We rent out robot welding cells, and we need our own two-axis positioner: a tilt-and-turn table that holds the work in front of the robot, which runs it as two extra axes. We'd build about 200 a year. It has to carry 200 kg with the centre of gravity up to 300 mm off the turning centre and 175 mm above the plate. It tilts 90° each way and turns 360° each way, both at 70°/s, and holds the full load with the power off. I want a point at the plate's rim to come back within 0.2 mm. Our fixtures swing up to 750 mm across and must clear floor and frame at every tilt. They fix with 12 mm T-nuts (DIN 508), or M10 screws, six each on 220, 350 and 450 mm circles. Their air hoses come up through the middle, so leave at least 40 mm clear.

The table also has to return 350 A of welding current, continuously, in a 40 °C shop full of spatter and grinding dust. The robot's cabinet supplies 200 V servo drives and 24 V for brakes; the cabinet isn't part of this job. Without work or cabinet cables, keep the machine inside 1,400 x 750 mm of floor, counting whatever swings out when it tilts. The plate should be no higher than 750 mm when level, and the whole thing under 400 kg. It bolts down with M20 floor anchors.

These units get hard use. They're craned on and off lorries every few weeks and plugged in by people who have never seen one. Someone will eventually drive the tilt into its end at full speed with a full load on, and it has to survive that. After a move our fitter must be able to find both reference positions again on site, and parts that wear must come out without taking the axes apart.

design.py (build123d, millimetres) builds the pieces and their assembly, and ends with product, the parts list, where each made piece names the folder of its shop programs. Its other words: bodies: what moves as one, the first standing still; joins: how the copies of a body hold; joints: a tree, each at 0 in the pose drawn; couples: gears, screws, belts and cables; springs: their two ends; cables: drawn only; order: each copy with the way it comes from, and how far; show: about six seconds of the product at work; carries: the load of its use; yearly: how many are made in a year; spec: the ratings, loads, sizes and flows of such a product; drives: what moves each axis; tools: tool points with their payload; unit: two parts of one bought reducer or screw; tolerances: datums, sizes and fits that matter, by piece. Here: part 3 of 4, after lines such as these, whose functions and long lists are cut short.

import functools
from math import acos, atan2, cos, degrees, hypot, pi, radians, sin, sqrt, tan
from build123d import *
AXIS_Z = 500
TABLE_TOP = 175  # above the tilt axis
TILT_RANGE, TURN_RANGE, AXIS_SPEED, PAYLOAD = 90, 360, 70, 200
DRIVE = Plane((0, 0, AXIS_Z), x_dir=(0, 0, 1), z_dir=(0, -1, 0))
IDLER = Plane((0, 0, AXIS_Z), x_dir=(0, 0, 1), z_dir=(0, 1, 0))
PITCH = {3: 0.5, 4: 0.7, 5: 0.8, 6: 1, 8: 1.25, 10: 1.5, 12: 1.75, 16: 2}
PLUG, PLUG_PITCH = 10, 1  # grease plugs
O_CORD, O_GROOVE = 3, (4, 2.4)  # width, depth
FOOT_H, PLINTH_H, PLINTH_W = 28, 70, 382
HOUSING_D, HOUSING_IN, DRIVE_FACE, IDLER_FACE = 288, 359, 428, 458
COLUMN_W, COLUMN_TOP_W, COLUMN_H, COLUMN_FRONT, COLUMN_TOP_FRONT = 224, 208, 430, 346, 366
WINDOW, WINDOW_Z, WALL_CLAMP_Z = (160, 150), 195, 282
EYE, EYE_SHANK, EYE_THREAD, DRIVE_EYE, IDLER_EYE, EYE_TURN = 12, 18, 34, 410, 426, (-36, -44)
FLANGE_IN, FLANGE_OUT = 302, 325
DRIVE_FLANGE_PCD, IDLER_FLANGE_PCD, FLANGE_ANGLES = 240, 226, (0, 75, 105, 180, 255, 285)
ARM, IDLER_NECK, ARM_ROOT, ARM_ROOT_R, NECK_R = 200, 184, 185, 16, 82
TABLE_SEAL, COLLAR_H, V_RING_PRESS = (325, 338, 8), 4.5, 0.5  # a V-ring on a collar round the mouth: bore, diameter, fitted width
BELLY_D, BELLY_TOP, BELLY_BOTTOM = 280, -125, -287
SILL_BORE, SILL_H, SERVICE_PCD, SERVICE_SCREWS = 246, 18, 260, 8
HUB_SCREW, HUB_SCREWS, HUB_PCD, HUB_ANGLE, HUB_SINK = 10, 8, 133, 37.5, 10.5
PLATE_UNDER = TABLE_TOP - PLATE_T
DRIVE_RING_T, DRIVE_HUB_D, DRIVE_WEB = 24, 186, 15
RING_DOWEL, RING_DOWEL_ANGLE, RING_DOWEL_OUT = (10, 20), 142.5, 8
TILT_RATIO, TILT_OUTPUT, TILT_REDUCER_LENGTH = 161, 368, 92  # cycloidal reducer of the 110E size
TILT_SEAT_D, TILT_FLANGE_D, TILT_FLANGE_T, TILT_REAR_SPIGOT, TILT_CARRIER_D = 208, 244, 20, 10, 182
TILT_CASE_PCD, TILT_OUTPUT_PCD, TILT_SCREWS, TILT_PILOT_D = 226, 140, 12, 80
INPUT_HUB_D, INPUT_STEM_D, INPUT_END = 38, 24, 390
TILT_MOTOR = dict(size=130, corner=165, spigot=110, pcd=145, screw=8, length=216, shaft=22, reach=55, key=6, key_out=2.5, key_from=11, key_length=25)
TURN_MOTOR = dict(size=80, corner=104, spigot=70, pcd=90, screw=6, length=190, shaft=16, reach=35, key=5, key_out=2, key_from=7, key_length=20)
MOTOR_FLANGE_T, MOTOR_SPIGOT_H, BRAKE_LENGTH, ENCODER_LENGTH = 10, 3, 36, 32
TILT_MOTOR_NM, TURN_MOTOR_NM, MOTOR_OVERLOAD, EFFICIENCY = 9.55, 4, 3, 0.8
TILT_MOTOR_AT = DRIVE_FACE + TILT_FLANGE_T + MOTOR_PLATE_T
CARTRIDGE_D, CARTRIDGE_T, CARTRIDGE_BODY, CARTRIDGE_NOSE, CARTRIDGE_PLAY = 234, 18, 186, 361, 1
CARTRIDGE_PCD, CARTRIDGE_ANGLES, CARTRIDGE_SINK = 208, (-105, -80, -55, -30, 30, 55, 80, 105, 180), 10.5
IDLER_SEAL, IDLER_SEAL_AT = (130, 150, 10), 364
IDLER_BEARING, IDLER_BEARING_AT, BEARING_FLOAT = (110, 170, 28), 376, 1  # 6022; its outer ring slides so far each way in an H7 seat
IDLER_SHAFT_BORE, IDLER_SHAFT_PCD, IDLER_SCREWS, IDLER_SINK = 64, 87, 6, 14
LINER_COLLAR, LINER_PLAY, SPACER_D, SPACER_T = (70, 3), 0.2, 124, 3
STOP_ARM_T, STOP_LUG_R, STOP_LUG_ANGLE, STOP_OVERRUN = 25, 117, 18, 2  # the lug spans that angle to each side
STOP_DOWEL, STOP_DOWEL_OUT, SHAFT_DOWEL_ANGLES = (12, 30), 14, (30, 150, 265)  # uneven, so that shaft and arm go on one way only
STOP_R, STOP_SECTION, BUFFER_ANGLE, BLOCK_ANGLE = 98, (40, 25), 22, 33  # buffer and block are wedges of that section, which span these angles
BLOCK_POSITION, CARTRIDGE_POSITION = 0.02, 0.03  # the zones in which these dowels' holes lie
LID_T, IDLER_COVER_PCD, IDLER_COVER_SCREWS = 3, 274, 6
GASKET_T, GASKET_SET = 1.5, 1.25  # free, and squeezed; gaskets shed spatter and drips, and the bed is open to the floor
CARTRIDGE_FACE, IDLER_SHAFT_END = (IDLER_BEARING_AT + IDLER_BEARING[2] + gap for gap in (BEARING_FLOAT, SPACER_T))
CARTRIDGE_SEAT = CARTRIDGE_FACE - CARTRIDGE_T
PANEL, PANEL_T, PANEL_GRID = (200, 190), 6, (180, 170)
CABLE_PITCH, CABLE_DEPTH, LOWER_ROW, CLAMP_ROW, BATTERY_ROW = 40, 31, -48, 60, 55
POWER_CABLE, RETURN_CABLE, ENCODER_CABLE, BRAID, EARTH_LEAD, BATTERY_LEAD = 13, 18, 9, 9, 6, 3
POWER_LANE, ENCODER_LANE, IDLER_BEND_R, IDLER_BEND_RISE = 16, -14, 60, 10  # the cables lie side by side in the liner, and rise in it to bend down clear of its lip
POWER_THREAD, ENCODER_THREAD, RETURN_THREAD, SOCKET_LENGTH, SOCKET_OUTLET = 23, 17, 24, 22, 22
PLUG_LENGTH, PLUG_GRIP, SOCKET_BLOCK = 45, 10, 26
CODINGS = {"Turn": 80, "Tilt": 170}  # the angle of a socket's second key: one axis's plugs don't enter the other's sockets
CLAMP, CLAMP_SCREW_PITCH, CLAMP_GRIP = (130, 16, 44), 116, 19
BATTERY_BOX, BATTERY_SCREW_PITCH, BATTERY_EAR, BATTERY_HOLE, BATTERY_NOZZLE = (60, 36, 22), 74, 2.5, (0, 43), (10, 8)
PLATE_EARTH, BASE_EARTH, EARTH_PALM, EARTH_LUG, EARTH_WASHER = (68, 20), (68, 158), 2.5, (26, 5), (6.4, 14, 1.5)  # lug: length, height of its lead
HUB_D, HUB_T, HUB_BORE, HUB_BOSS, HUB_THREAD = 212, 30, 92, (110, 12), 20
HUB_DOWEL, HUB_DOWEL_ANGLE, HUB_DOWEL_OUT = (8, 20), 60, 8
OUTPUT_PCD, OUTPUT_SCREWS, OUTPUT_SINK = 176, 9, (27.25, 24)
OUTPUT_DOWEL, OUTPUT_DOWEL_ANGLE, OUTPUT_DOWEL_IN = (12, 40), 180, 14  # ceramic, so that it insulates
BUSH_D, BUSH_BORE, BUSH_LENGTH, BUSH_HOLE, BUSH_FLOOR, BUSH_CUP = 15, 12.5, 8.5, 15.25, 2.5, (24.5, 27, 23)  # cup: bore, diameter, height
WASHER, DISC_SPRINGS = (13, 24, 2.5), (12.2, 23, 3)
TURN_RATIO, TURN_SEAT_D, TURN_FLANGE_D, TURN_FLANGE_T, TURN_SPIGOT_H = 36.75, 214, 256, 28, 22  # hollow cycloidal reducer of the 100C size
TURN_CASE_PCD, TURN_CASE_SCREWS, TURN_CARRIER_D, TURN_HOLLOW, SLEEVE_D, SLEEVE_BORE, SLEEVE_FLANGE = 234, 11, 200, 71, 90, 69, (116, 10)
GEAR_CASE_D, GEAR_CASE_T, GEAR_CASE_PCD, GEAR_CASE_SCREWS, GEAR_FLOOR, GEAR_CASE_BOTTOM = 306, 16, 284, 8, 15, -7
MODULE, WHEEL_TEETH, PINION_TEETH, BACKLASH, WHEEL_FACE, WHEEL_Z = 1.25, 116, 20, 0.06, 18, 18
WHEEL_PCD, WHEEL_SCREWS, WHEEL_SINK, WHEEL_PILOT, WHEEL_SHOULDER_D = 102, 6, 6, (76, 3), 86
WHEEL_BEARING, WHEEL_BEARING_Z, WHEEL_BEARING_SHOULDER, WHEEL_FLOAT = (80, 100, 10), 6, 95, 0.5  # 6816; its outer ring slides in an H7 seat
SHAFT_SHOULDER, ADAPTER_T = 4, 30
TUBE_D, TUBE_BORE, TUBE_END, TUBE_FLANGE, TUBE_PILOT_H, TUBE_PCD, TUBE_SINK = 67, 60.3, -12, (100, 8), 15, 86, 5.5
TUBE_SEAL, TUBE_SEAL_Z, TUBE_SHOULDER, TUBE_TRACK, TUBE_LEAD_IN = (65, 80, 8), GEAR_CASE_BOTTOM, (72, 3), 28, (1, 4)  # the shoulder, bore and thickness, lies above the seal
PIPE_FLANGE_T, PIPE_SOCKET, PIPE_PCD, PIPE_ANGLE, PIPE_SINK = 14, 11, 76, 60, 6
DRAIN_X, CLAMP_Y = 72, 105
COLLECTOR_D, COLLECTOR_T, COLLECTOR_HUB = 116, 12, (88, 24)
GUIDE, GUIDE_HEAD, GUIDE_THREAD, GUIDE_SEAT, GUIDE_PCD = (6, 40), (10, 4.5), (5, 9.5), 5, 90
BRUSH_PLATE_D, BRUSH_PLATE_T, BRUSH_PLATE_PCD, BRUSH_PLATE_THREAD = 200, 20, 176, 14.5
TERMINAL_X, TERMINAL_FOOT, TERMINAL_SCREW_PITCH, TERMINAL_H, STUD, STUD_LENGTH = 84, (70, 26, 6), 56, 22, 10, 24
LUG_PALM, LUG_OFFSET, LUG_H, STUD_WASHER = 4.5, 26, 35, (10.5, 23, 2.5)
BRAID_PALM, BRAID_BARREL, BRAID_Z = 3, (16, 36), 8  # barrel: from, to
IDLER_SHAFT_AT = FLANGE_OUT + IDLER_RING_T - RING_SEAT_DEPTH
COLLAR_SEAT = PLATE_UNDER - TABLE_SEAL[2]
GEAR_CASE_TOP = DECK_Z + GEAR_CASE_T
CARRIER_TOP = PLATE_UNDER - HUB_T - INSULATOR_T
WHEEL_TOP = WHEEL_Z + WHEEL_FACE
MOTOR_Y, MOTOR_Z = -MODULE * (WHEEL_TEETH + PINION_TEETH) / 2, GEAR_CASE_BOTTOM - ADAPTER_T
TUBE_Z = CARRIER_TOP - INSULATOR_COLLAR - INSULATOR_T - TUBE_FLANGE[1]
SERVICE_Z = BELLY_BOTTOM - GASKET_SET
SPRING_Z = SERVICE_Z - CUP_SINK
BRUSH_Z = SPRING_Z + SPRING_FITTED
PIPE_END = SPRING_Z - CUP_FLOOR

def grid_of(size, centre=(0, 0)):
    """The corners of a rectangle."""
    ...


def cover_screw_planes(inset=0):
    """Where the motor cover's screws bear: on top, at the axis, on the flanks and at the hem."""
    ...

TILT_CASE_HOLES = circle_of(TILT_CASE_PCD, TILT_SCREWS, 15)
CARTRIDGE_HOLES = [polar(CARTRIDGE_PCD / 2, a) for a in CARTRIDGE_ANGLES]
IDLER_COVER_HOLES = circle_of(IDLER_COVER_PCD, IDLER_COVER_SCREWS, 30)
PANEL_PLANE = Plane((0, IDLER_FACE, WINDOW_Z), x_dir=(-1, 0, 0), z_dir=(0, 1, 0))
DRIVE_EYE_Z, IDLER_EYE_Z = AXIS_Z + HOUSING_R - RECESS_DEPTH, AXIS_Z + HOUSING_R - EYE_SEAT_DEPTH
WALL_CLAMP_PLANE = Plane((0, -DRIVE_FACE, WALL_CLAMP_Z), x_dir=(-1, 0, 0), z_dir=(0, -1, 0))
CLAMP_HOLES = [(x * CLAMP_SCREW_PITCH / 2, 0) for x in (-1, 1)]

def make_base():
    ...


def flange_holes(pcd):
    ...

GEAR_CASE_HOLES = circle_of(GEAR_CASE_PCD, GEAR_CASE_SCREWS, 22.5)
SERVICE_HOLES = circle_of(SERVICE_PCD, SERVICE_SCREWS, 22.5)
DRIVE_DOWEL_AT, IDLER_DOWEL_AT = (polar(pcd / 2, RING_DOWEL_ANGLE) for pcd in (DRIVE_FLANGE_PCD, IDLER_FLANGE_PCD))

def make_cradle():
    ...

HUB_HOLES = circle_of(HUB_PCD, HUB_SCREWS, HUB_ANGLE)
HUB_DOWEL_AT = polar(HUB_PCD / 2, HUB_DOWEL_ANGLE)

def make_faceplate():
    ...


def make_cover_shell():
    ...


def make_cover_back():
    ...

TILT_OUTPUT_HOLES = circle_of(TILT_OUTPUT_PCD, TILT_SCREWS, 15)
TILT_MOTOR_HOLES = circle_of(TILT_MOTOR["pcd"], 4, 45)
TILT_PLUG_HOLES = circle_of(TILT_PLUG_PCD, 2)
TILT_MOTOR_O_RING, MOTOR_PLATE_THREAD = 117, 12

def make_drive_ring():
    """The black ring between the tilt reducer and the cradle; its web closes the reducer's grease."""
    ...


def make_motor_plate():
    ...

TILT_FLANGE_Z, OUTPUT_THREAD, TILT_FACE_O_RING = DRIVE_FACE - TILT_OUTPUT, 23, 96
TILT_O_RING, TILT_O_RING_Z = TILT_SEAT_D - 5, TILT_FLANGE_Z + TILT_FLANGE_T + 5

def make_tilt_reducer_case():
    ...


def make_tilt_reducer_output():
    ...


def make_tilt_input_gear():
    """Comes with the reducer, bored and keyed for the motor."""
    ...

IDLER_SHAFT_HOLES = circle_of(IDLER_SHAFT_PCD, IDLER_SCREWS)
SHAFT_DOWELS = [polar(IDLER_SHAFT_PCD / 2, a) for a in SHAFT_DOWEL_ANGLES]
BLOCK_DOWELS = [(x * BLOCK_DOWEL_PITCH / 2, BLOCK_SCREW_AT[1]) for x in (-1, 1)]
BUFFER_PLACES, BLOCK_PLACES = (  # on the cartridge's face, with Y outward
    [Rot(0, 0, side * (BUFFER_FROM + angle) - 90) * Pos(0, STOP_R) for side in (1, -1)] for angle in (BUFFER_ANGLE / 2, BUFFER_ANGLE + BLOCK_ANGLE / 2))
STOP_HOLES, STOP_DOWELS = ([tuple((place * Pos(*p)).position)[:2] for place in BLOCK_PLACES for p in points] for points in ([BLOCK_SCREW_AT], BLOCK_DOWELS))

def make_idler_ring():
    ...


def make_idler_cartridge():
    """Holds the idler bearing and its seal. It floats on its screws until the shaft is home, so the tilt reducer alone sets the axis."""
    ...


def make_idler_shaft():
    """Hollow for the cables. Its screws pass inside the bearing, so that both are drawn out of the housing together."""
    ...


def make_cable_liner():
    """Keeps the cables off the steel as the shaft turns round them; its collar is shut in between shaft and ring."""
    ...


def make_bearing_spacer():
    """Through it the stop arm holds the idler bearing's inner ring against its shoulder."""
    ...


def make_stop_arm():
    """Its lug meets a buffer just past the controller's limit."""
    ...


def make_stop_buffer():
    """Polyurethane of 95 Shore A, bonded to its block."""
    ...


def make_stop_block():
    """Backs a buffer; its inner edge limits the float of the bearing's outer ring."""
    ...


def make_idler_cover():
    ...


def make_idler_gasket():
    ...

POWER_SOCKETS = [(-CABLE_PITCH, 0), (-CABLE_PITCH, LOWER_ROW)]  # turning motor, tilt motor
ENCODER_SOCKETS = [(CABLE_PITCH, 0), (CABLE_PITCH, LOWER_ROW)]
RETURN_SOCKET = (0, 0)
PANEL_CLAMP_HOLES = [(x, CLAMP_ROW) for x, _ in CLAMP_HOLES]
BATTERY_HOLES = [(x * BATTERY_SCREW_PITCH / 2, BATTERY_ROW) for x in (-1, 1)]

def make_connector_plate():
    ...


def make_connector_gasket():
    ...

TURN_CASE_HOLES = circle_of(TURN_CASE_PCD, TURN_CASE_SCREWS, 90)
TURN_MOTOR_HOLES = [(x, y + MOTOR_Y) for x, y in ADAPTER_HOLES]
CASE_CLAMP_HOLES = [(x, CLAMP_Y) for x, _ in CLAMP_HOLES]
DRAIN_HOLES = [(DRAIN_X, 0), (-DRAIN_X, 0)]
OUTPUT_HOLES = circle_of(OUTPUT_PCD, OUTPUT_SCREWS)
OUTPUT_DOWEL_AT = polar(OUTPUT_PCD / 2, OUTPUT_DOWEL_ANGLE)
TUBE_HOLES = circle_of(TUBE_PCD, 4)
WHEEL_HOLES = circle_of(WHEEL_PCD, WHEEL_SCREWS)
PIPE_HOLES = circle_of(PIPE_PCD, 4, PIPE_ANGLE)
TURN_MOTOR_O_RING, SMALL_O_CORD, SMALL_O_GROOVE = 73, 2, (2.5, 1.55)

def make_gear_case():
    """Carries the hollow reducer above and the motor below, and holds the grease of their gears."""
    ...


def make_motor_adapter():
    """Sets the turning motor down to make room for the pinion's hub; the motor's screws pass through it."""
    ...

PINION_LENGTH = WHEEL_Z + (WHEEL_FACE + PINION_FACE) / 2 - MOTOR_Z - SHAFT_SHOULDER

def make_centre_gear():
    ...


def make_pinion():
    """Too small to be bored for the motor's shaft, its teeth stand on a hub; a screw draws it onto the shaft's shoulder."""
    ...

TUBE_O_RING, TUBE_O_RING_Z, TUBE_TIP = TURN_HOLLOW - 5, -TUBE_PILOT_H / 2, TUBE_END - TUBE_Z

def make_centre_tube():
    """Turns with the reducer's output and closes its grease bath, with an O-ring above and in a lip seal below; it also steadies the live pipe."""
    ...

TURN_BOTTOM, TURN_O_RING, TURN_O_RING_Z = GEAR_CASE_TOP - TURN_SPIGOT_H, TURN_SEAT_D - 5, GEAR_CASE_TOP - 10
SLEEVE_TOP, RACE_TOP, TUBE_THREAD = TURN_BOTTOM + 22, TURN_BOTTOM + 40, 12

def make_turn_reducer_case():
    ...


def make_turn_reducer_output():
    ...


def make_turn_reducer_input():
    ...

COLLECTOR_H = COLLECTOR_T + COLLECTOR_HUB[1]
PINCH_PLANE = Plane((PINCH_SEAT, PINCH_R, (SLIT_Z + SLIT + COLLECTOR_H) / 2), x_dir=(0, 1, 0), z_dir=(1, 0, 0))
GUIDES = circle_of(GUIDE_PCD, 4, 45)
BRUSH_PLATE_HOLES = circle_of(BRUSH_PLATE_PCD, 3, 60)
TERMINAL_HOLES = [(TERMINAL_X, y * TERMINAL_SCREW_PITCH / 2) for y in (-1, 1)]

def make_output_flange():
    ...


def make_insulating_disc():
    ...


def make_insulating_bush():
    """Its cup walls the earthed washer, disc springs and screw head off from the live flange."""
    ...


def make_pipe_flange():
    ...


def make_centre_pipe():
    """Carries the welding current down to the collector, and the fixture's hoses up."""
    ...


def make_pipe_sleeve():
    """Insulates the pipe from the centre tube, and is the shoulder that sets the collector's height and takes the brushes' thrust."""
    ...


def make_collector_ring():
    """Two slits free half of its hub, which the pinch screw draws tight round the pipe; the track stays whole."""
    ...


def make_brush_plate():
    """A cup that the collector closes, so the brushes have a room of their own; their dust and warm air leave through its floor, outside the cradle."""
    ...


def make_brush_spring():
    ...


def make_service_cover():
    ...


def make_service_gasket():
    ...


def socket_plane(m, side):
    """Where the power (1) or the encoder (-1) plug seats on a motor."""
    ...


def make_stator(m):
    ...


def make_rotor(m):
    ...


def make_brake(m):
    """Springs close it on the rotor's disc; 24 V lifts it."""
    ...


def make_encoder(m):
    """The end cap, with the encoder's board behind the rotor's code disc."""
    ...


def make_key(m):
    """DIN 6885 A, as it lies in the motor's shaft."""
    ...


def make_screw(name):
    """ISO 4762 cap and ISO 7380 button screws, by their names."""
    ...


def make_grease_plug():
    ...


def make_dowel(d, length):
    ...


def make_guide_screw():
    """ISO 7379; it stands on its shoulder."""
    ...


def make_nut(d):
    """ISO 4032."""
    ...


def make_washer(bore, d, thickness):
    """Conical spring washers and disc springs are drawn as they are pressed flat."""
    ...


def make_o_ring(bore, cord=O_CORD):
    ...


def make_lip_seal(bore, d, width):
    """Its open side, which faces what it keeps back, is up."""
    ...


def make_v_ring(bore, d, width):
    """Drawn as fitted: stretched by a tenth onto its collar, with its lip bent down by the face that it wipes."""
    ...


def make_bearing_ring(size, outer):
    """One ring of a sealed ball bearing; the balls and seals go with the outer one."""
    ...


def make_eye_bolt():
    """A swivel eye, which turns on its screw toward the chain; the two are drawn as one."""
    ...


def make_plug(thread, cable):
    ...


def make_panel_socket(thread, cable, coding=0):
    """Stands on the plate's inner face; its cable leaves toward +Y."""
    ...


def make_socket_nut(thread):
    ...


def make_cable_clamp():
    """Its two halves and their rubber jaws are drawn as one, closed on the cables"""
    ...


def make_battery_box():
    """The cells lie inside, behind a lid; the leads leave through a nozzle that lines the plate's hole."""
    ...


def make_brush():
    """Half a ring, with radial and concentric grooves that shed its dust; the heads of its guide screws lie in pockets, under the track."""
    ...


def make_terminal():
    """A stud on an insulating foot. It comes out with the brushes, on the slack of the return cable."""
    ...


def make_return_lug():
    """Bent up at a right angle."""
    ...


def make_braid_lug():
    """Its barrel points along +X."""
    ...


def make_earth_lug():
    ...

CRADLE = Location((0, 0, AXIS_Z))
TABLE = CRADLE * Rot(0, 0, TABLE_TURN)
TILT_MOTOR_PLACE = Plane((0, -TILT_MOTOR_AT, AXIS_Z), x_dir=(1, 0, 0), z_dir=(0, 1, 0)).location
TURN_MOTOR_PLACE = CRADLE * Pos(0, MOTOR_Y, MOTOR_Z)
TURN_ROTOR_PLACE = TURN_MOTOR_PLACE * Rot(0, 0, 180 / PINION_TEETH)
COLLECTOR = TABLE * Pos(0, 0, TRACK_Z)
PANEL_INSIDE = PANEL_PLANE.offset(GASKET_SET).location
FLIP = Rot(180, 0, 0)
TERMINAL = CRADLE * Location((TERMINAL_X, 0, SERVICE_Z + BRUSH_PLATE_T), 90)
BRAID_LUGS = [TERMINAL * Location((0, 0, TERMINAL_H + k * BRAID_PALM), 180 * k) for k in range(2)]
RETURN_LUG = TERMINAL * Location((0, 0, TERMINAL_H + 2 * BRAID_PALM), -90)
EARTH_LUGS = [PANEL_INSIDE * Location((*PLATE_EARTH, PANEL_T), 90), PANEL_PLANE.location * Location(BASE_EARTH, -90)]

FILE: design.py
# Cap screws are of class 12.9. All go in with medium thread locker; the earth screws and the terminal's nut have conical washers instead.
# The output screws only press their disc springs flat: 8.6 kN each at 22 Nm, and 32 MPa on the laminate. The springs' 0.5 of travel takes up its creep; friction holds twice the payload's torque, and a dowel the rest.
SCREWS = {  # name: size, how many
    "Faceplate screw": ("ISO4762 M10x35", HUB_SCREWS), "Drive flange screw": ("ISO4762 M12x45", len(FLANGE_ANGLES)), "Idler flange screw": ("ISO4762 M12x45", len(FLANGE_ANGLES)),
    "Drive ring screw": ("ISO4762 M12x35", TILT_SCREWS), "Tilt reducer screw": ("ISO4762 M10x70", TILT_SCREWS), "Tilt motor screw": ("ISO4762 M8x20", 4), "Draw bolt": ("ISO4762 M6x50", 1),
    "Idler shaft screw": ("ISO4762 M8x90", IDLER_SCREWS), "Cartridge screw": ("ISO4762 M10x35", len(CARTRIDGE_HOLES)), "Stop screw": ("ISO4762 M12x40", len(STOP_HOLES)),
    "Idler cover screw": ("ISO7380 M5x12", IDLER_COVER_SCREWS), "Connector plate screw": ("ISO7380 M5x16", 4), "Cover screw": ("ISO7380 M5x12", 7),
    "Plate earth screw": ("ISO4762 M6x10", 1), "Base earth screw": ("ISO4762 M6x16", 1), "Battery box screw": ("ISO7380 M4x8", 2),
    "Column clamp screw": ("ISO4762 M5x25", 2), "Cradle clamp screw": ("ISO4762 M5x30", 2), "Wall clamp screw": ("ISO4762 M5x30", 2),
    "Gear case screw": ("ISO4762 M10x35", GEAR_CASE_SCREWS), "Turn reducer screw": ("ISO4762 M10x45", TURN_CASE_SCREWS), "Output screw": ("ISO4762 M12x35", OUTPUT_SCREWS),
    "Centre gear screw": ("ISO4762 M5x20", WHEEL_SCREWS), "Pinion screw": ("ISO4762 M5x50", 1), "Turn motor screw": ("ISO4762 M6x50", 4), "Tube screw": ("ISO4762 M5x12", 4), "Pipe screw": ("ISO4762 M5x16", 4),
    "Collector screw": ("ISO4762 M6x30", 1), "Brush plate screw": ("ISO7380 M6x16", 3), "Terminal screw": ("ISO4762 M5x16", 2), "Service cover screw": ("ISO7380 M5x12", SERVICE_SCREWS),
}


def screws(name, frame, places=((0, 0),), z=0, turn=Location()):
    """Screws of that name, with their heads' faces at height z of a frame."""
    return [frame * Pos(*p, z) * turn * make_screw(SCREWS[name][0]) for p in places]


if __name__ == "__main__":
    drive, idler = DRIVE.location, IDLER.location
    tilt_reducer = drive * Pos(0, 0, TILT_OUTPUT)
    stops = idler * Pos(0, 0, CARTRIDGE_FACE)
    plate_z, bush_z, pipe_z = DRIVE_FACE + TILT_FLANGE_T, PLATE_UNDER - OUTPUT_SINK[1], PLATE_UNDER - HUB_T
    dowels_z = (IDLER_SHAFT_AT - STOP_DOWEL_OUT, IDLER_SHAFT_END + STOP_DOWEL_OUT - STOP_DOWEL[1])
    eye_bolt, grease_plug, cable_clamp, brush, braid_lug = make_eye_bolt(), make_grease_plug(), make_cable_clamp(), make_brush(), make_braid_lug()
    stop_block, buffer, stop_dowel, ring_dowel = make_stop_block(), make_stop_buffer(), make_dowel(*STOP_DOWEL), make_dowel(*RING_DOWEL)
    bush, washer, disc_springs, motor_o_ring = make_insulating_bush(), make_washer(*WASHER), make_washer(*DISC_SPRINGS), make_o_ring(TURN_MOTOR_O_RING, SMALL_O_CORD)
    spring, guide_screw, earth_lug, earth_washer = make_brush_spring(), make_guide_screw(), make_earth_lug(), make_washer(*EARTH_WASHER)
    power_plug, encoder_plug = make_plug(POWER_THREAD, POWER_CABLE), make_plug(ENCODER_THREAD, ENCODER_CABLE)
    power_nut, encoder_nut = make_socket_nut(POWER_THREAD), make_socket_nut(ENCODER_THREAD)
    motors = ((TURN_MOTOR_PLACE, TURN_MOTOR), (TILT_MOTOR_PLACE, TILT_MOTOR))
    assembly = Compound(children=[
        Location() * make_base(),  # Base-1
        Location((0, -DRIVE_EYE, DRIVE_EYE_Z), (0, 0, EYE_TURN[0])) * eye_bolt,  # Eye bolt-1
        Location((0, IDLER_EYE, IDLER_EYE_Z), (0, 0, EYE_TURN[1])) * eye_bolt,  # Eye bolt-2
        Location() * make_cover_shell(),  # Cover shell-1
        Location() * make_cover_back(),  # Cover back-1
        *[s for plane in cover_screw_planes() for s in screws("Cover screw", plane.location)],  # Cover screw
        tilt_reducer * make_tilt_reducer_case(),  # Tilt reducer case-1
        tilt_reducer * make_tilt_reducer_output(),  # Tilt reducer output-1
        tilt_reducer * Rot(0, 0, -90) * make_tilt_input_gear(),  # Tilt input gear-1
        tilt_reducer * Pos(0, 0, TILT_O_RING_Z) * make_o_ring(TILT_O_RING),  # Tilt reducer O-ring-1
        tilt_reducer * Pos(0, 0, O_GROOVE[1] - O_CORD / 2) * make_o_ring(TILT_FACE_O_RING),  # Drive ring O-ring-1
        drive * Pos(0, 0, plate_z) * make_motor_plate(),  # Motor plate-1
        *screws("Tilt reducer screw", drive, TILT_CASE_HOLES, TILT_MOTOR_AT),  # Tilt reducer screw
        *[drive * Pos(*p, TILT_MOTOR_AT) * grease_plug for p in TILT_PLUG_HOLES],  # Grease plug
        drive * Pos(0, 0, TILT_MOTOR_AT - O_GROOVE[1] + O_CORD / 2) * make_o_ring(TILT_MOTOR_O_RING),  # Tilt motor O-ring-1
        TILT_MOTOR_PLACE * make_stator(TILT_MOTOR),  # Tilt stator-1
        TILT_MOTOR_PLACE * make_rotor(TILT_MOTOR),  # Tilt rotor-1
        TILT_MOTOR_PLACE * make_brake(TILT_MOTOR),  # Tilt brake-1
        TILT_MOTOR_PLACE * make_encoder(TILT_MOTOR),  # Tilt encoder-1
        TILT_MOTOR_PLACE * make_key(TILT_MOTOR),  # Tilt key-1
        *screws("Tilt motor screw", drive, TILT_MOTOR_HOLES, TILT_MOTOR_AT + MOTOR_FLANGE_T),  # Tilt motor screw
        *screws("Draw bolt", drive, z=INPUT_END, turn=FLIP),  # Draw bolt
        drive * Pos(0, 0, FLANGE_OUT) * make_drive_ring(),  # Drive ring-1
        *screws("Drive ring screw", drive, TILT_OUTPUT_HOLES, TILT_OUTPUT - DRIVE_WEB, FLIP),  # Drive ring screw
        *[end * Pos(*p, FLANGE_OUT - RING_DOWEL_OUT) * ring_dowel for end, p in ((drive, DRIVE_DOWEL_AT), (idler, IDLER_DOWEL_AT))],  # Ring dowel
        CRADLE * make_cradle(),  # Cradle-1

        *screws("Drive flange screw", drive, flange_holes(DRIVE_FLANGE_PCD), FLANGE_IN, FLIP),  # Drive flange screw
        *screws("Idler flange screw", idler, flange_holes(IDLER_FLANGE_PCD), FLANGE_IN, FLIP),  # Idler flange screw
        idler * Pos(0, 0, FLANGE_OUT) * make_idler_ring(),  # Idler ring-1
        idler * Pos(0, 0, IDLER_SHAFT_AT) * make_idler_shaft(),  # Idler shaft-1
        *[idler * Pos(*p, z) * stop_dowel for z in dowels_z for p in SHAFT_DOWELS],  # Shaft dowel
        *screws("Idler shaft screw", idler, IDLER_SHAFT_HOLES, IDLER_SHAFT_END + STOP_ARM_T - IDLER_SINK),  # Idler shaft screw
        idler * Pos(0, 0, CARTRIDGE_SEAT) * make_idler_cartridge(),  # Idler cartridge-1
        *screws("Cartridge screw", stops, CARTRIDGE_HOLES, -CARTRIDGE_SINK),  # Cartridge screw
        idler * Pos(0, 0, IDLER_SHAFT_AT) * make_cable_liner(),  # Cable liner-1
        idler * Pos(0, 0, IDLER_SEAL_AT + IDLER_SEAL[2]) * FLIP * make_lip_seal(*IDLER_SEAL),  # Idler seal-1
        idler * Pos(0, 0, IDLER_BEARING_AT) * make_bearing_ring(IDLER_BEARING, False),  # Idler bearing inner-1
        idler * Pos(0, 0, IDLER_BEARING_AT) * make_bearing_ring(IDLER_BEARING, True),  # Idler bearing outer-1
        idler * Pos(0, 0, IDLER_SHAFT_END - SPACER_T) * make_bearing_spacer(),  # Bearing spacer-1
        idler * Pos(0, 0, IDLER_SHAFT_END) * make_stop_arm(),  # Stop arm-1
        *[stops * place * stop_block for place in BLOCK_PLACES],  # Stop block
        *[stops * place * buffer for place in BUFFER_PLACES],  # Stop buffer
        *[stops * Pos(*p, STOP_DOWEL_OUT - STOP_DOWEL[1]) * stop_dowel for p in STOP_DOWELS],  # Block dowel
        *screws("Stop screw", stops, STOP_HOLES, STOP_SECTION[1]),  # Stop screw
        idler * Pos(0, 0, IDLER_FACE) * make_idler_gasket(),  # Idler gasket-1
        idler * Pos(0, 0, IDLER_FACE + GASKET_SET) * make_idler_cover(),  # Idler cover-1
        *screws("Idler cover screw", idler, IDLER_COVER_HOLES, IDLER_FACE + GASKET_SET + LID_T),  # Idler cover screw
        PANEL_PLANE.location * make_connector_gasket(),  # Connector gasket-1
        PANEL_INSIDE * make_connector_plate(),  # Connector plate-1
        *screws("Connector plate screw", PANEL_INSIDE, grid_of(PANEL_GRID), PANEL_T),  # Connector plate screw
        PANEL_INSIDE * Location(POWER_SOCKETS[0]) * make_panel_socket(POWER_THREAD, POWER_CABLE, CODINGS["Turn"]),  # Turn power socket-1
        PANEL_INSIDE * Location(POWER_SOCKETS[1], 180) * make_panel_socket(POWER_THREAD, POWER_CABLE, CODINGS["Tilt"]),  # Tilt power socket-1
        PANEL_INSIDE * Location(ENCODER_SOCKETS[0]) * make_panel_socket(ENCODER_THREAD, ENCODER_CABLE, CODINGS["Turn"]),  # Turn encoder socket-1
        PANEL_INSIDE * Location(ENCODER_SOCKETS[1], 180) * make_panel_socket(ENCODER_THREAD, ENCODER_CABLE, CODINGS["Tilt"]),  # Tilt encoder socket-1
        PANEL_INSIDE * Pos(*RETURN_SOCKET) * make_panel_socket(RETURN_THREAD, RETURN_CABLE),  # Return socket-1
        *[PANEL_INSIDE * Pos(*p, PANEL_T) * power_nut for p in POWER_SOCKETS],  # Power socket nut
        *[PANEL_INSIDE * Pos(*p, PANEL_T) * encoder_nut for p in ENCODER_SOCKETS],  # Encoder socket nut
        PANEL_INSIDE * Pos(*RETURN_SOCKET, PANEL_T) * make_socket_nut(RETURN_THREAD),  # Return socket nut-1
        *[place * earth_lug for place in EARTH_LUGS],  # Earth lug
        *[place * Pos(0, 0, EARTH_PALM) * earth_washer for place in EARTH_LUGS],  # Earth washer
        *screws("Plate earth screw", EARTH_LUGS[0], z=EARTH_PALM + EARTH_WASHER[2]),  # Plate earth screw
        *screws("Base earth screw", EARTH_LUGS[1], z=EARTH_PALM + EARTH_WASHER[2]),  # Base earth screw
        PANEL_INSIDE * Pos(0, BATTERY_ROW, PANEL_T) * make_battery_box(),  # Battery box-1
        *screws("Battery box screw", PANEL_INSIDE, BATTERY_HOLES, PANEL_T + BATTERY_EAR),  # Battery box screw
        PANEL_INSIDE * Pos(0, CLAMP_ROW) * FLIP * cable_clamp,  # Cable clamp-1
        *screws("Column clamp screw", PANEL_INSIDE, PANEL_CLAMP_HOLES, -CLAMP_GRIP, FLIP),  # Column clamp screw
        CRADLE * make_gear_case(),  # Gear case-1
        *screws("Gear case screw", CRADLE, GEAR_CASE_HOLES, GEAR_CASE_TOP),  # Gear case screw
        *[CRADLE * Pos(*p, GEAR_CASE_BOTTOM) * FLIP * grease_plug for p in DRAIN_HOLES],  # Grease plug
        CRADLE * Pos(0, 0, TUBE_SEAL_Z) * make_lip_seal(*TUBE_SEAL),  # Tube seal-1
        CRADLE * Pos(0, 0, WHEEL_BEARING_Z) * make_bearing_ring(WHEEL_BEARING, False),  # Gear bearing inner-1
        CRADLE * Pos(0, 0, WHEEL_BEARING_Z) * make_bearing_ring(WHEEL_BEARING, True),  # Gear bearing outer-1
        CRADLE * Pos(0, 0, WHEEL_Z) * make_centre_gear(),  # Centre gear-1
        *screws("Centre gear screw", CRADLE, WHEEL_HOLES, WHEEL_Z + WHEEL_SINK, FLIP),  # Centre gear screw
        CRADLE * make_turn_reducer_case(),  # Turn reducer case-1
        TABLE * make_turn_reducer_output(),  # Turn reducer output-1
        CRADLE * make_turn_reducer_input(),  # Turn reducer input-1
        CRADLE * Pos(0, 0, TURN_O_RING_Z) * make_o_ring(TURN_O_RING),  # Turn reducer O-ring-1
        *screws("Turn reducer screw", CRADLE, TURN_CASE_HOLES, GEAR_CASE_TOP + TURN_FLANGE_T),  # Turn reducer screw
        TABLE * Pos(0, 0, TUBE_Z) * make_centre_tube(),  # Centre tube-1
        TABLE * Pos(0, 0, TUBE_Z + TUBE_O_RING_Z) * make_o_ring(TUBE_O_RING),  # Tube O-ring-1
        *screws("Tube screw", TABLE, TUBE_HOLES, TUBE_Z + TUBE_FLANGE[1] - TUBE_SINK),  # Tube screw
        TURN_MOTOR_PLACE * make_motor_adapter(),  # Motor adapter-1
        *[TURN_MOTOR_PLACE * Pos(0, 0, z + SMALL_O_GROOVE[1] - SMALL_O_CORD / 2) * motor_o_ring for z in (ADAPTER_T, 0)],  # Turn motor O-ring
        TURN_MOTOR_PLACE * make_stator(TURN_MOTOR),  # Turn stator-1
        TURN_ROTOR_PLACE * make_rotor(TURN_MOTOR),  # Turn rotor-1
        TURN_MOTOR_PLACE * make_brake(TURN_MOTOR),  # Turn brake-1
        TURN_MOTOR_PLACE * make_encoder(TURN_MOTOR),  # Turn encoder-1
        TURN_ROTOR_PLACE * make_key(TURN_MOTOR),  # Turn key-1
        TURN_ROTOR_PLACE * Pos(0, 0, SHAFT_SHOULDER) * make_pinion(),  # Pinion-1
        *screws("Pinion screw", TURN_ROTOR_PLACE, z=SHAFT_SHOULDER + PINION_LENGTH),  # Pinion screw
        *screws("Turn motor screw", CRADLE, TURN_MOTOR_HOLES, MOTOR_Z - MOTOR_FLANGE_T, FLIP),  # Turn motor screw
        *[place * socket_plane(m, 1).location * power_plug for place, m in motors],  # Power plug
        *[place * socket_plane(m, -1).location * encoder_plug for place, m in motors],  # Encoder plug
        CRADLE * Pos(0, CLAMP_Y, GEAR_CASE_BOTTOM) * Rot(0, 180, 0) * cable_clamp,  # Cable clamp-2
        *screws("Cradle clamp screw", CRADLE, CASE_CLAMP_HOLES, GEAR_CASE_BOTTOM - CLAMP_GRIP, FLIP),  # Cradle clamp screw
        TABLE * Pos(0, 0, CARRIER_TOP) * make_insulating_disc(),  # Insulating disc-1
        TABLE * Pos(0, 0, PLATE_UNDER) * make_output_flange(),  # Output flange-1
        *[TABLE * Pos(*p, bush_z) * bush for p in OUTPUT_HOLES],  # Insulating bush
        *[TABLE * Pos(*p, bush_z + BUSH_FLOOR) * washer for p in OUTPUT_HOLES],  # Output washer
        *[TABLE * Pos(*p, bush_z + BUSH_FLOOR + WASHER[2]) * disc_springs for p in OUTPUT_HOLES],  # Output spring washer
        *screws("Output screw", TABLE, OUTPUT_HOLES, bush_z + BUSH_FLOOR + WASHER[2] + DISC_SPRINGS[2]),  # Output screw
        TABLE * Pos(*OUTPUT_DOWEL_AT, CARRIER_TOP - OUTPUT_DOWEL_IN) * make_dowel(*OUTPUT_DOWEL),  # Output dowel-1
        CRADLE * Pos(0, 0, COLLAR_SEAT) * make_v_ring(*TABLE_SEAL),  # Table seal-1
        TABLE * Pos(*HUB_DOWEL_AT, PLATE_UNDER + HUB_DOWEL_OUT - HUB_DOWEL[1]) * make_dowel(*HUB_DOWEL),  # Faceplate dowel-1
        TABLE * Pos(0, 0, TABLE_TOP) * make_faceplate(),  # Faceplate-1
        *screws("Faceplate screw", TABLE, HUB_HOLES, TABLE_TOP - HUB_SINK),  # Faceplate screw
        TABLE * Pos(0, 0, pipe_z) * make_pipe_flange(),  # Pipe flange-1
        TABLE * Pos(0, 0, PIPE_END) * make_centre_pipe(),  # Centre pipe-1
        COLLECTOR * Pos(0, 0, COLLECTOR_H) * make_pipe_sleeve(),  # Pipe sleeve-1
        *screws("Pipe screw", TABLE, PIPE_HOLES, pipe_z + PIPE_FLANGE_T - PIPE_SINK),  # Pipe screw
        COLLECTOR * make_collector_ring(),  # Collector ring-1
        *screws("Collector screw", COLLECTOR * PINCH_PLANE.location),  # Collector screw
        WALL_CLAMP_PLANE.location * cable_clamp,  # Cable clamp-3
        *screws("Wall clamp screw", WALL_CLAMP_PLANE.location, CLAMP_HOLES, CLAMP_GRIP),  # Wall clamp screw
        CRADLE * Pos(0, 0, BELLY_BOTTOM - GASKET_T) * make_service_gasket(),  # Service gasket-1
        CRADLE * Pos(0, 0, SERVICE_Z - LID_T) * make_service_cover(),  # Service cover-1
        *screws("Service cover screw", CRADLE, SERVICE_HOLES, SERVICE_Z - LID_T, FLIP),  # Service cover screw
        CRADLE * Pos(0, 0, SERVICE_Z) * make_brush_plate(),  # Brush plate-1
        *screws("Brush plate screw", CRADLE, BRUSH_PLATE_HOLES, SERVICE_Z - LID_T, FLIP),  # Brush plate screw
        *[CRADLE * Pos(*p, SPRING_Z - GUIDE_SEAT) * guide_screw for p in GUIDES],  # Brush guide screw
        *[CRADLE * Pos(*p, SPRING_Z) * spring for p in GUIDES],  # Brush spring
        *[CRADLE * Location((0, 0, BRUSH_Z), a) * brush for a in (90, -90)],  # Brush
        TERMINAL * make_terminal(),  # Terminal-1
        *screws("Terminal screw", CRADLE, TERMINAL_HOLES, SERVICE_Z + BRUSH_PLATE_T + TERMINAL_FOOT[2]),  # Terminal screw
        *[place * braid_lug for place in BRAID_LUGS],  # Braid lug
        RETURN_LUG * make_return_lug(),  # Return lug-1
        RETURN_LUG * Pos(0, 0, LUG_PALM) * make_washer(*STUD_WASHER),  # Terminal washer-1
        RETURN_LUG * Pos(0, 0, LUG_PALM + STUD_WASHER[2]) * make_nut(STUD),  # Terminal nut-1
    ])


# ================================================================ product
X, Y, Z = Vector(1, 0, 0), Vector(0, 1, 0), Vector(0, 0, 1)
WHITE, ORANGE, BLACKENED = "#f0ebe2 paint", "#ee4a1e paint", "blackened steel"
COUNTS = {**{name: count for name, (_, count) in SCREWS.items()}, "Shaft dowel": 2 * len(SHAFT_DOWELS), "Block dowel": len(STOP_DOWELS),
          **dict.fromkeys(("Insulating bush", "Output washer", "Output spring washer"), OUTPUT_SCREWS), **dict.fromkeys(("Brush guide screw", "Brush spring"), len(GUIDES)),
          **dict.fromkeys(("Eye bolt", "Ring dowel", "Stop block", "Stop buffer", "Power socket nut", "Encoder socket nut", "Turn motor O-ring", "Brush", "Braid lug", "Earth lug", "Earth washer"), 2)}


def copies(*names):
    """All copies of these pieces; a name that ends in a number stands for itself."""
    return [copy for name in names for copy in ([name] if name[-1].isdigit() else [f"{name}-{k + 1}" for k in range(COUNTS.get(name, 1))])]


def put(names, way=None, travel=0, **more):
    names = [names] if isinstance(names, str) else names
    return {"put": names if names[0][0] == "@" else copies(*names), **({"from": way, "travel": travel} if way else {}), **more}


def flange_screws(name, end):
    """Each comes in sideways between the drum and the flange."""
    return [put(copy, path=[-50 * end.z_dir, (300 if a < 180 else -300) * end.y_dir]) for copy, a in zip(copies(name), FLANGE_ANGLES)]


def through_trunnion(copy, side):
    """A plug of the turning motor comes in on its cable, through the idler shaft and the arm and down the belly."""
    at, under_case = plug_end(TURN_MOTOR_PLACE, TURN_MOTOR, side), AXIS_Z - ARM / 3
    return put(copy, path=[CLAMP_Y * Y, (under_case - at.Z) * Z, 150 * Y, -at.X * X + (AXIS_Z - under_case) * Z, FLANGE_IN * Y])


def made(name, material, finish, **more):
    return name, {"folder": name.lower().replace(" ", "_"), "material": material, "finish": finish, **more}


def bought(name, what, finish, material, grams, *threads):
    return name, {"bought": what, "finish": finish, "material": material, "grams": grams, **({"threads": list(threads)} if threads else {})}


def thread(male, d, start, end, pitch=None):
    return {"male": male, "d": d, "pitch": pitch or PITCH[d], "from": list(start), "to": list(end)}


def motor_parts(axis, what, m, grams):
    power, encoder = socket_plane(m, 1), socket_plane(m, -1)
    return [bought(f"{axis} stator", what, "black paint", "aluminium", grams[0], thread(True, POWER_THREAD, power.origin, power.offset(PLUG_GRIP).origin, 1)),
            bought(f"{axis} rotor", what, "steel", "steel", grams[1], thread(False, m["key"], (0, 0, m["reach"]), (0, 0, m["reach"] - 18))),
            bought(f"{axis} brake", what, "dark grey paint", "steel", grams[2]),
            bought(f"{axis} encoder", what, "red plastic", "PA6-GF30", grams[3], thread(True, ENCODER_THREAD, encoder.origin, encoder.offset(PLUG_GRIP).origin, 1))]


def socket_parts(name, what, d, finish, grams, coded=True):
    """A panel socket, one for each axis if it is coded, and its nut."""
    kinds = [(f"{axis} {name.lower()}", f"{what}, coded {angle} degrees") for axis, angle in CODINGS.items()] if coded else [(name, what)]
    return [*[bought(f"{kind} socket", text, finish, "brass", grams, thread(True, d, (0, 0, 0), (0, 0, SOCKET_LENGTH), 1)) for kind, text in kinds],
            bought(f"{name} socket nut", f"lock nut M{d}x1", "nickel", "brass", 9, thread(False, d, (0, 0, 0), (0, 0, 5), 1))]


TILT_REDUCER = "cycloidal reducer, 110E size, 161:1, 1078 Nm, with input gear"
TURN_REDUCER = "hollow cycloidal reducer, 100C size, 36.75:1, 980 Nm"
PIECES = dict([
    made("Base", "cast iron", WHITE), made("Cradle", "cast iron", ORANGE), made("Gear case", "cast iron", "cast iron"),
    made("Cover shell", "steel DC01", WHITE), made("Cover back", "steel DC01", WHITE), made("Idler cover", "steel DC01", WHITE), made("Service cover", "steel DC01", ORANGE),
    made("Connector plate", "mild steel S235", WHITE), made("Bearing spacer", "mild steel S235", BLACKENED), *[made(name, "structural steel S355", BLACKENED) for name in ("Stop arm", "Stop block")],
    *[made(name, "steel C45", BLACKENED) for name in ("Faceplate", "Drive ring", "Idler ring", "Motor plate", "Output flange", "Idler cartridge")],
    *[made(name, "steel C45", "steel") for name in ("Idler shaft", "Centre tube")], made("Motor adapter", "aluminium 6061-T6", "aluminium"),
    made("Cable liner", "acetal (POM)", "white plastic"), made("Stop buffer", "TPU", "#d8a020 plastic"),
    made("Centre gear", "case-hardening steel 16MnCr5", "steel"), made("Pinion", "case-hardening steel 16MnCr5", "steel"),
    *[made(name, "phenolic laminate", "#8a5a2b plastic") for name in ("Insulating disc", "Insulating bush", "Pipe sleeve", "Brush plate")],
    *[made(name, "brass C360", "brass") for name in ("Pipe flange", "Collector ring")], made("Centre pipe", "brass C260", "brass"),
    made("Brush spring", "stainless steel 304", "stainless steel"),
    *[made(name, "rubber NBR", "black rubber") for name in ("Idler gasket", "Connector gasket", "Service gasket")],
    *motor_parts("Tilt", "AC servo motor 200 V 2 kW, 9.55 Nm at 2000 rpm, 130 flange, shaft 22, with shaft seal, 24 V brake of 15 Nm, absolute encoder and thermal protector", TILT_MOTOR, (6000, 2500, 1400, 250)),
    *motor_parts("Turn", "AC servo motor 200 V 1 kW, 4 Nm at 2500 rpm, 80 flange, shaft 16, with shaft seal, 24 V brake of 5 Nm, absolute encoder and thermal protector", TURN_MOTOR, (2700, 1000, 750, 150)),
    bought("Tilt reducer case", TILT_REDUCER, BLACKENED, "steel", 6200),
    bought("Tilt reducer output", TILT_REDUCER, "steel", "steel", 10800, *[thread(False, 12, (*p, 0), (*p, OUTPUT_THREAD)) for p in TILT_OUTPUT_HOLES]),
    bought("Tilt input gear", TILT_REDUCER, "steel", "steel", 400),
    bought("Turn reducer case", TURN_REDUCER, BLACKENED, "steel", 7300),
    bought("Turn reducer output", TURN_REDUCER, "steel", "steel", 11000, *[thread(False, 12, (*p, CARRIER_TOP), (*p, CARRIER_TOP - OUTPUT_THREAD)) for p in OUTPUT_HOLES],
           *[thread(False, 5, (*p, TUBE_Z), (*p, TUBE_Z - TUBE_THREAD)) for p in TUBE_HOLES]),
    bought("Turn reducer input", TURN_REDUCER, "steel", "steel", 1200, *[thread(False, 5, (*p, WHEEL_TOP), (*p, WHEEL_TOP + SLEEVE_FLANGE[1])) for p in WHEEL_HOLES]),
    bought("Idler bearing inner", "ball bearing 6022-2RS, 110 x 170 x 28", "steel", "steel", 700), bought("Idler bearing outer", "ball bearing 6022-2RS, 110 x 170 x 28", "steel", "steel", 1300),
    bought("Gear bearing inner", "ball bearing 6816-2RS, 80 x 100 x 10", "steel", "steel", 55), bought("Gear bearing outer", "ball bearing 6816-2RS, 80 x 100 x 10", "steel", "steel", 95),
    bought("Idler seal", "radial lip seal 130 x 150 x 10", "black rubber", "rubber NBR", 55), bought("Tube seal", "radial lip seal 65 x 80 x 8", "black rubber", "rubber NBR", 19),
    bought("Table seal", "V-ring seal VL-325, bore 292 and 10.5 wide when free", "black rubber", "rubber FKM", 60),
    *[bought(name, "hardened dowel pin ISO 8734 %d x %d" % STOP_DOWEL, "steel", "steel", 26) for name in ("Shaft dowel", "Block dowel")],
    bought("Output dowel", "zirconia dowel pin %d x %d" % OUTPUT_DOWEL, "white plastic", "ceramic", 27),
    bought("Output spring washer", "two nested disc springs DIN 2093 23 x 12.2 x 1.5, 2 high when free", BLACKENED, "spring steel", 7),
    bought("Eye bolt", "swivel eye bolt M12 x 18, rated 500 kg at any angle of pull", "zinc steel", "steel", 170, thread(True, EYE, (0, 0, 0), (0, 0, -EYE_SHANK))),
    bought("Grease plug", "screw plug M10x1 with captive seal ring, ISO 9974", "zinc steel", "steel", 6, thread(True, PLUG, (0, 0, 0), (0, 0, -8), PLUG_PITCH)),
    bought("Tilt key", "parallel key DIN 6885 A 6 x 6 x 25", "steel", "steel", 7), bought("Turn key", "parallel key DIN 6885 A 5 x 5 x 20", "steel", "steel", 4),
    bought("Power plug", "keyed M23 plug, 8 poles, 30 A", "nickel", "brass", 110, thread(False, POWER_THREAD, (0, 0, 0), (0, 0, PLUG_GRIP), 1)),
    bought("Encoder plug", "keyed M17 plug, 9 poles, 3 A", "nickel", "brass", 55, thread(False, ENCODER_THREAD, (0, 0, 0), (0, 0, PLUG_GRIP), 1)),
    *socket_parts("Power", "keyed M23 panel socket, angled, 8 poles, 30 A", POWER_THREAD, "nickel", 120),
    *socket_parts("Encoder", "keyed M17 panel socket, angled, 9 poles, 3 A", ENCODER_THREAD, "nickel", 60),
    *socket_parts("Return", "insulated welding panel socket 70-95, 500 A", RETURN_THREAD, "black plastic", 160, coded=False),
    bought("Cable clamp", "split cable clamp with rubber jaws for 9, 13 and 18 mm", "black plastic", "PA6", 85),
    bought("Battery box", "encoder battery box with two 3.6 V lithium cells, each with blocking diode and fuse", "black plastic", "ABS", 60),
    bought("Brush", "copper-graphite half ring brush 64 x 116 x 22 with a sleeved braid of 35 mm2, 200 A", "#4a3a32 plastic", "copper graphite", 330),
    bought("Brush guide screw", "shoulder screw ISO 7379 %d x %d, M5" % GUIDE, "steel", "steel", 12, thread(True, GUIDE_THREAD[0], (0, 0, 0), (0, 0, -GUIDE_THREAD[1]))),
    bought("Terminal", "insulated terminal stud M10, 400 A", "red plastic", "PBT-GF30 V0", 70, thread(True, STUD, (0, 0, TERMINAL_H), (0, 0, TERMINAL_H + STUD_LENGTH))),
    bought("Return lug", "right-angle cable lug 95 mm2, M10", "tin", "copper", 60), bought("Braid lug", "cable lug 35 mm2, M10", "tin", "copper", 18),
    bought("Earth lug", "cable lug 16 mm2, M6", "tin", "copper", 8),
    bought("Terminal washer", "conical spring washer DIN 6796 M10", "zinc steel", "steel", 6), bought("Earth washer", "conical spring washer DIN 6796 M6", "zinc steel", "steel", 1.5),
    *[(name, {"bought": what}) for name, what in (
        ("Tilt reducer O-ring", f"ORING {TILT_O_RING}x{O_CORD}"), ("Drive ring O-ring", f"ORING {TILT_FACE_O_RING}x{O_CORD}"), ("Tilt motor O-ring", f"ORING {TILT_MOTOR_O_RING}x{O_CORD}"),
        ("Turn reducer O-ring", f"ORING {TURN_O_RING}x{O_CORD}"), ("Turn motor O-ring", f"ORING {TURN_MOTOR_O_RING}x{SMALL_O_CORD}"), ("Tube O-ring", f"ORING {TUBE_O_RING}x{O_CORD}"),
        ("Ring dowel", "ISO2338 %dx%d" % RING_DOWEL), ("Faceplate dowel", "ISO2338 %dx%d" % HUB_DOWEL),
        ("Output washer", "ISO7089 M12"), ("Terminal nut", f"ISO4032 M{STUD}"))],
    *[(name, {"bought": size, "finish": "stainless steel" if size.startswith("ISO7380") else BLACKENED}) for name, (size, _) in SCREWS.items()],
])


def plug_end(place, m, side):
    return (place * socket_plane(m, side).location * Pos(0, 0, PLUG_LENGTH)).position


def trunnion_way(x, lane):
    """From the cradle's clamp through the idler shaft, where it twists, and down the column to its socket; x at the clamps, lane in the bore."""
    y, z = IDLER_FACE + GASKET_SET - CABLE_DEPTH, AXIS_Z + GEAR_CASE_BOTTOM - CABLE_DEPTH
    back, top = IDLER_FACE - RETURN_CABLE / 2, AXIS_Z + IDLER_BEND_RISE
    return [["cradle", (x, CLAMP_Y - CLAMP[1], z), Y], ["cradle", (x, CLAMP_Y + CLAMP[1], z), Y], ["cradle", (lane, FLANGE_IN - 30, AXIS_Z), Y],
            ["frame", (lane, back - IDLER_BEND_R, top), Y], ["frame", (lane, back, top - IDLER_BEND_R), -Z], ["frame", (lane, y, AXIS_Z - 135), -Z],
            ["frame", (x, y, WINDOW_Z + CLAMP_ROW + CLAMP[1]), -Z], ["frame", (x, y, WINDOW_Z + SOCKET_OUTLET), -Z]]


def bed_way(x, end):
    """From its socket down the idler column, under the plinth, up the drive column, through its window and a clamp to a plug of the tilt motor."""
    y = IDLER_FACE + GASKET_SET - CABLE_DEPTH
    return [["frame", (x, y, WINDOW_Z + LOWER_ROW - SOCKET_OUTLET), -Z], ["frame", (x, y, PLINTH_H), -Z], ["frame", (x, y - 50, 20), -Y], ["frame", (x, 0, 20), -Y],
            ["frame", (x, -COLUMN_FRONT + 10, 20), -Y], ["frame", (x, -COLUMN_FRONT - 40, PLINTH_H), Z], ["frame", (x, -COLUMN_FRONT - 40, WINDOW_Z - 40), Z],
            ["frame", (x, -DRIVE_FACE - CABLE_DEPTH, WALL_CLAMP_Z - CLAMP[1]), Z], ["frame", (x, -DRIVE_FACE - CABLE_DEPTH, WALL_CLAMP_Z + CLAMP[1]), Z],
            ["frame", (end.X, end.Y, end.Z - 15), Z], ["frame", end, Z]]


def braid_way(side, lug):
    """From a brush through its slot in the cup, and round to the terminal."""
    start, end = Vector(0, side * COLLECTOR_D / 2, AXIS_Z + BRUSH_Z + BRAID_Z), (lug * Pos(BRAID_BARREL[1], 0, BRAID / 2 + 1)).position
    return [["cradle", start, side * Y], ["cradle", start + (3, side * 12, 1), side * Y + 0.4 * X + 0.2 * Z], ["cradle", (45, side * 92, end.Z - 6), X + 0.2 * Z], ["cradle", end, -side * Y]]


def return_way():
    """From the terminal up the belly to its clamp, in a bow that lets the brush gear down by 90."""
    start, z = (RETURN_LUG * Pos(LUG_OFFSET, 0, LUG_H)).position, AXIS_Z + GEAR_CASE_BOTTOM - CABLE_DEPTH
    return [["cradle", start, Z], ["cradle", (107, -52, z - 56), Z - 0.1 * X], ["cradle", (89, -19, z), Y - 0.4 * X + 0.5 * Z], ["cradle", (44, 27, z + 6), -X + 0.4 * Y - 0.1 * Z]]


def earth_way():
    """From the plate's lug over its upper edge to the base's."""
    start, end = ((lug * Pos(EARTH_LUG[0], 0, EARTH_LUG[1])).position for lug in EARTH_LUGS)
    return [["frame", p, Z] for p in (start, (start.X, start.Y, WINDOW_Z + PANEL[1] / 2), end)]

def battery_way(x, y, lane):
    """From the battery box's nozzle to the side of an encoder socket; lane is its height in the nozzle."""
    start = (PANEL_INSIDE * Pos(*BATTERY_HOLE, PANEL_T - BATTERY_NOZZLE[1])).position + lane * Z
    end = (PANEL_INSIDE * Pos(x + ENCODER_THREAD / 2 + 1, y, -16)).position
    return [["frame", start, -Y], ["frame", start + (-16, -14, -6), -X - 0.4 * Z], ["frame", (end.X - 18 - lane, end.Y, end.Z + 18), -Z], ["frame", end, X]]


def dowel_holes(seat, register, places, z, position):
    """Reamed holes at close positions, measured from a seat and a register."""
    return {"general": "ISO 2768-mK", "datums": [seat, register], "features": [{"at": [*p, z], "size": "H7", "position": position, "ra": 0.8} for p in places]}


def cable(d, colour, through):
    return {"d": d, "finish": f"{colour} rubber", "through": through}


TILT_TORQUE = TILT_MOTOR_NM * TILT_RATIO * EFFICIENCY
TURN_TORQUE = TURN_MOTOR_NM * TURN_RATIO * WHEEL_TEETH / PINION_TEETH * EFFICIENCY
TILT_REDUCER_RATED, TILT_REDUCER_PEAK = 1078, 2695
SOCKETS = [f"{axis} {kind} socket" for axis in CODINGS for kind in ("power", "encoder")]

product = {
    "name": "Two-axis welding positioner",
    "yearly": 200,
    "pieces": PIECES,
    # The brushes slide on their guide screws as they wear, and each bearing's balls and cage are counted with its outer ring
    "bodies": {
        "frame": ["Base-1"],
        "cradle": copies("Cradle", "Tilt reducer output", "Drive ring", "Drive ring O-ring", "Drive ring screw", "Ring dowel", "Drive flange screw", "Idler flange screw", "Idler ring", "Idler shaft",
                         "Shaft dowel", "Idler shaft screw", "Cable liner", "Idler bearing inner", "Bearing spacer", "Stop arm", "Gear case", "Gear case screw", "Grease plug-3", "Grease plug-4", "Tube seal",
                         "Gear bearing outer", "Turn reducer case", "Turn reducer O-ring", "Turn reducer screw", "Motor adapter", "Turn motor O-ring", "Turn stator", "Turn brake", "Turn encoder", "Turn motor screw",
                         "Power plug-1", "Encoder plug-1", "Cable clamp-2", "Cradle clamp screw", "Table seal", "Service gasket", "Service cover", "Service cover screw", "Brush plate", "Brush plate screw",
                         "Brush guide screw", "Brush spring", "Brush", "Terminal", "Terminal screw", "Return lug", "Braid lug", "Terminal washer", "Terminal nut"),
        "table": copies("Faceplate", "Faceplate screw", "Faceplate dowel", "Output flange", "Output screw", "Output spring washer", "Output washer", "Output dowel", "Insulating bush", "Insulating disc",
                        "Turn reducer output", "Centre tube", "Tube O-ring", "Tube screw", "Pipe flange", "Centre pipe", "Pipe sleeve", "Pipe screw", "Collector ring", "Collector screw"),
        "tilt rotor": copies("Tilt rotor", "Tilt key", "Tilt input gear", "Draw bolt"),
        "centre gear": copies("Centre gear", "Centre gear screw", "Turn reducer input", "Gear bearing inner"),
        "turn rotor": copies("Turn rotor", "Turn key", "Pinion", "Pinion screw"),
    },
    "joins": [
        ["Cover back-1", "Cover shell-1", "weld"],  # TIG corner seam, dressed; the free edges are brushed before the cover is coated
        ["Centre pipe-1", "Pipe flange-1", "solder"],  # silver-brazed by torch
        ["Idler bearing inner-1", "Idler shaft-1", "press"], ["Gear bearing inner-1", "Centre gear-1", "press"],  # the outer rings float
        ["Idler seal-1", "Idler cartridge-1", "press"], ["Tube seal-1", "Gear case-1", "press"], ["Table seal-1", "Cradle-1", "press"],
        ["Collector ring-1", "Centre pipe-1", "clamp"],  # on bright metal, with contact grease
        *[[buffer, block, "glue"] for buffer, block in zip(copies("Stop buffer"), copies("Stop block"))],
        ["Ring dowel-1", "Drive ring-1", "press"], ["Ring dowel-2", "Idler ring-1", "press"], ["Faceplate dowel-1", "Output flange-1", "press"],
        ["Output dowel-1", "Output flange-1", "glue"],  # with retaining compound
        *[[pin, "Idler shaft-1", "press"] for pin in copies("Shaft dowel")], *[[pin, "Idler cartridge-1", "press"] for pin in copies("Block dowel")],
    ],
    # A stop's blow runs along the line of its two dowels, and both must bear: their holes stay round, and are reamed in one set-up on each piece.
    "tolerances": {
        "Stop block": dowel_holes([0, -STOP_SECTION[0] / 4, 0], [*BLOCK_DOWELS[0], STOP_SECTION[1] / 2], BLOCK_DOWELS, STOP_SECTION[1] / 2, BLOCK_POSITION),
        "Idler cartridge": dowel_holes([CARTRIDGE_PCD / 2, 0, CARTRIDGE_T], [IDLER_BEARING[1] / 2, 0, 0], STOP_DOWELS, CARTRIDGE_T / 2, CARTRIDGE_POSITION),
    },
    # The ranges are the controller's. The tilt axis has buffered stops just beyond them; the table has none, and no cable winds up as it turns.
    "joints": [
        {"name": "tilt", "type": "hinge", "on": "frame", "moves": "cradle", "at": [0, -TILT_OUTPUT, AXIS_Z], "axis": Y, "range": [-TILT_RANGE, TILT_RANGE]},
        {"name": "rotate", "type": "hinge", "on": "cradle", "moves": "table", "at": [0, 0, AXIS_Z + CARRIER_TOP], "axis": Z, "range": [-TURN_RANGE, TURN_RANGE]},
        {"name": "tilt rotor", "type": "hinge", "on": "frame", "moves": "tilt rotor", "at": TILT_MOTOR_PLACE.position, "axis": Y},
        {"name": "centre gear", "type": "hinge", "on": "cradle", "moves": "centre gear", "at": [0, 0, AXIS_Z + WHEEL_Z], "axis": Z},
        {"name": "turn rotor", "type": "hinge", "on": "cradle", "moves": "turn rotor", "at": TURN_MOTOR_PLACE.position, "axis": Z},
    ],
    "couples": [
        {"follows": "tilt rotor", "drive": "tilt", "ratio": TILT_RATIO, "between": ["Tilt input gear-1", "Tilt reducer output-1"], "unit": True},
        {"follows": "centre gear", "drive": "rotate", "ratio": TURN_RATIO, "between": ["Turn reducer input-1", "Turn reducer output-1"], "unit": True},
        {"follows": "turn rotor", "drive": "centre gear", "ratio": -WHEEL_TEETH / PINION_TEETH, "between": ["Pinion-1", "Centre gear-1"]},
    ],
    # With the payload at its farthest from both axes, the tilt axis holds 950 Nm at 52 degrees, and the table 590 Nm at 90: both within the rated torque, for any time.
    # Through their gears the brakes hold 2,400 Nm and 1,070 Nm. The tilt reducer, not its motor, limits that axis.
    "drives": [
        {"joint": "tilt", "by": ["Tilt stator-1", "Tilt rotor-1"], "rated": min(round(TILT_TORQUE), TILT_REDUCER_RATED), "peak": min(round(MOTOR_OVERLOAD * TILT_TORQUE), TILT_REDUCER_PEAK), "speed": AXIS_SPEED, "brake": True},
        {"joint": "rotate", "by": ["Turn stator-1", "Turn rotor-1"], "rated": round(TURN_TORQUE), "peak": round(MOTOR_OVERLOAD * TURN_TORQUE), "speed": AXIS_SPEED, "brake": True},
    ],
    "tools": [{"on": "Faceplate-1", "at": [0, 0, AXIS_Z + TABLE_TOP], "payload_kg": PAYLOAD}],
    "springs": [{"copy": copy, "from": ["cradle", [*p, AXIS_Z + SPRING_Z]], "to": ["cradle", [*p, AXIS_Z + BRUSH_Z]]} for copy, p in zip(copies("Brush spring"), GUIDES)],
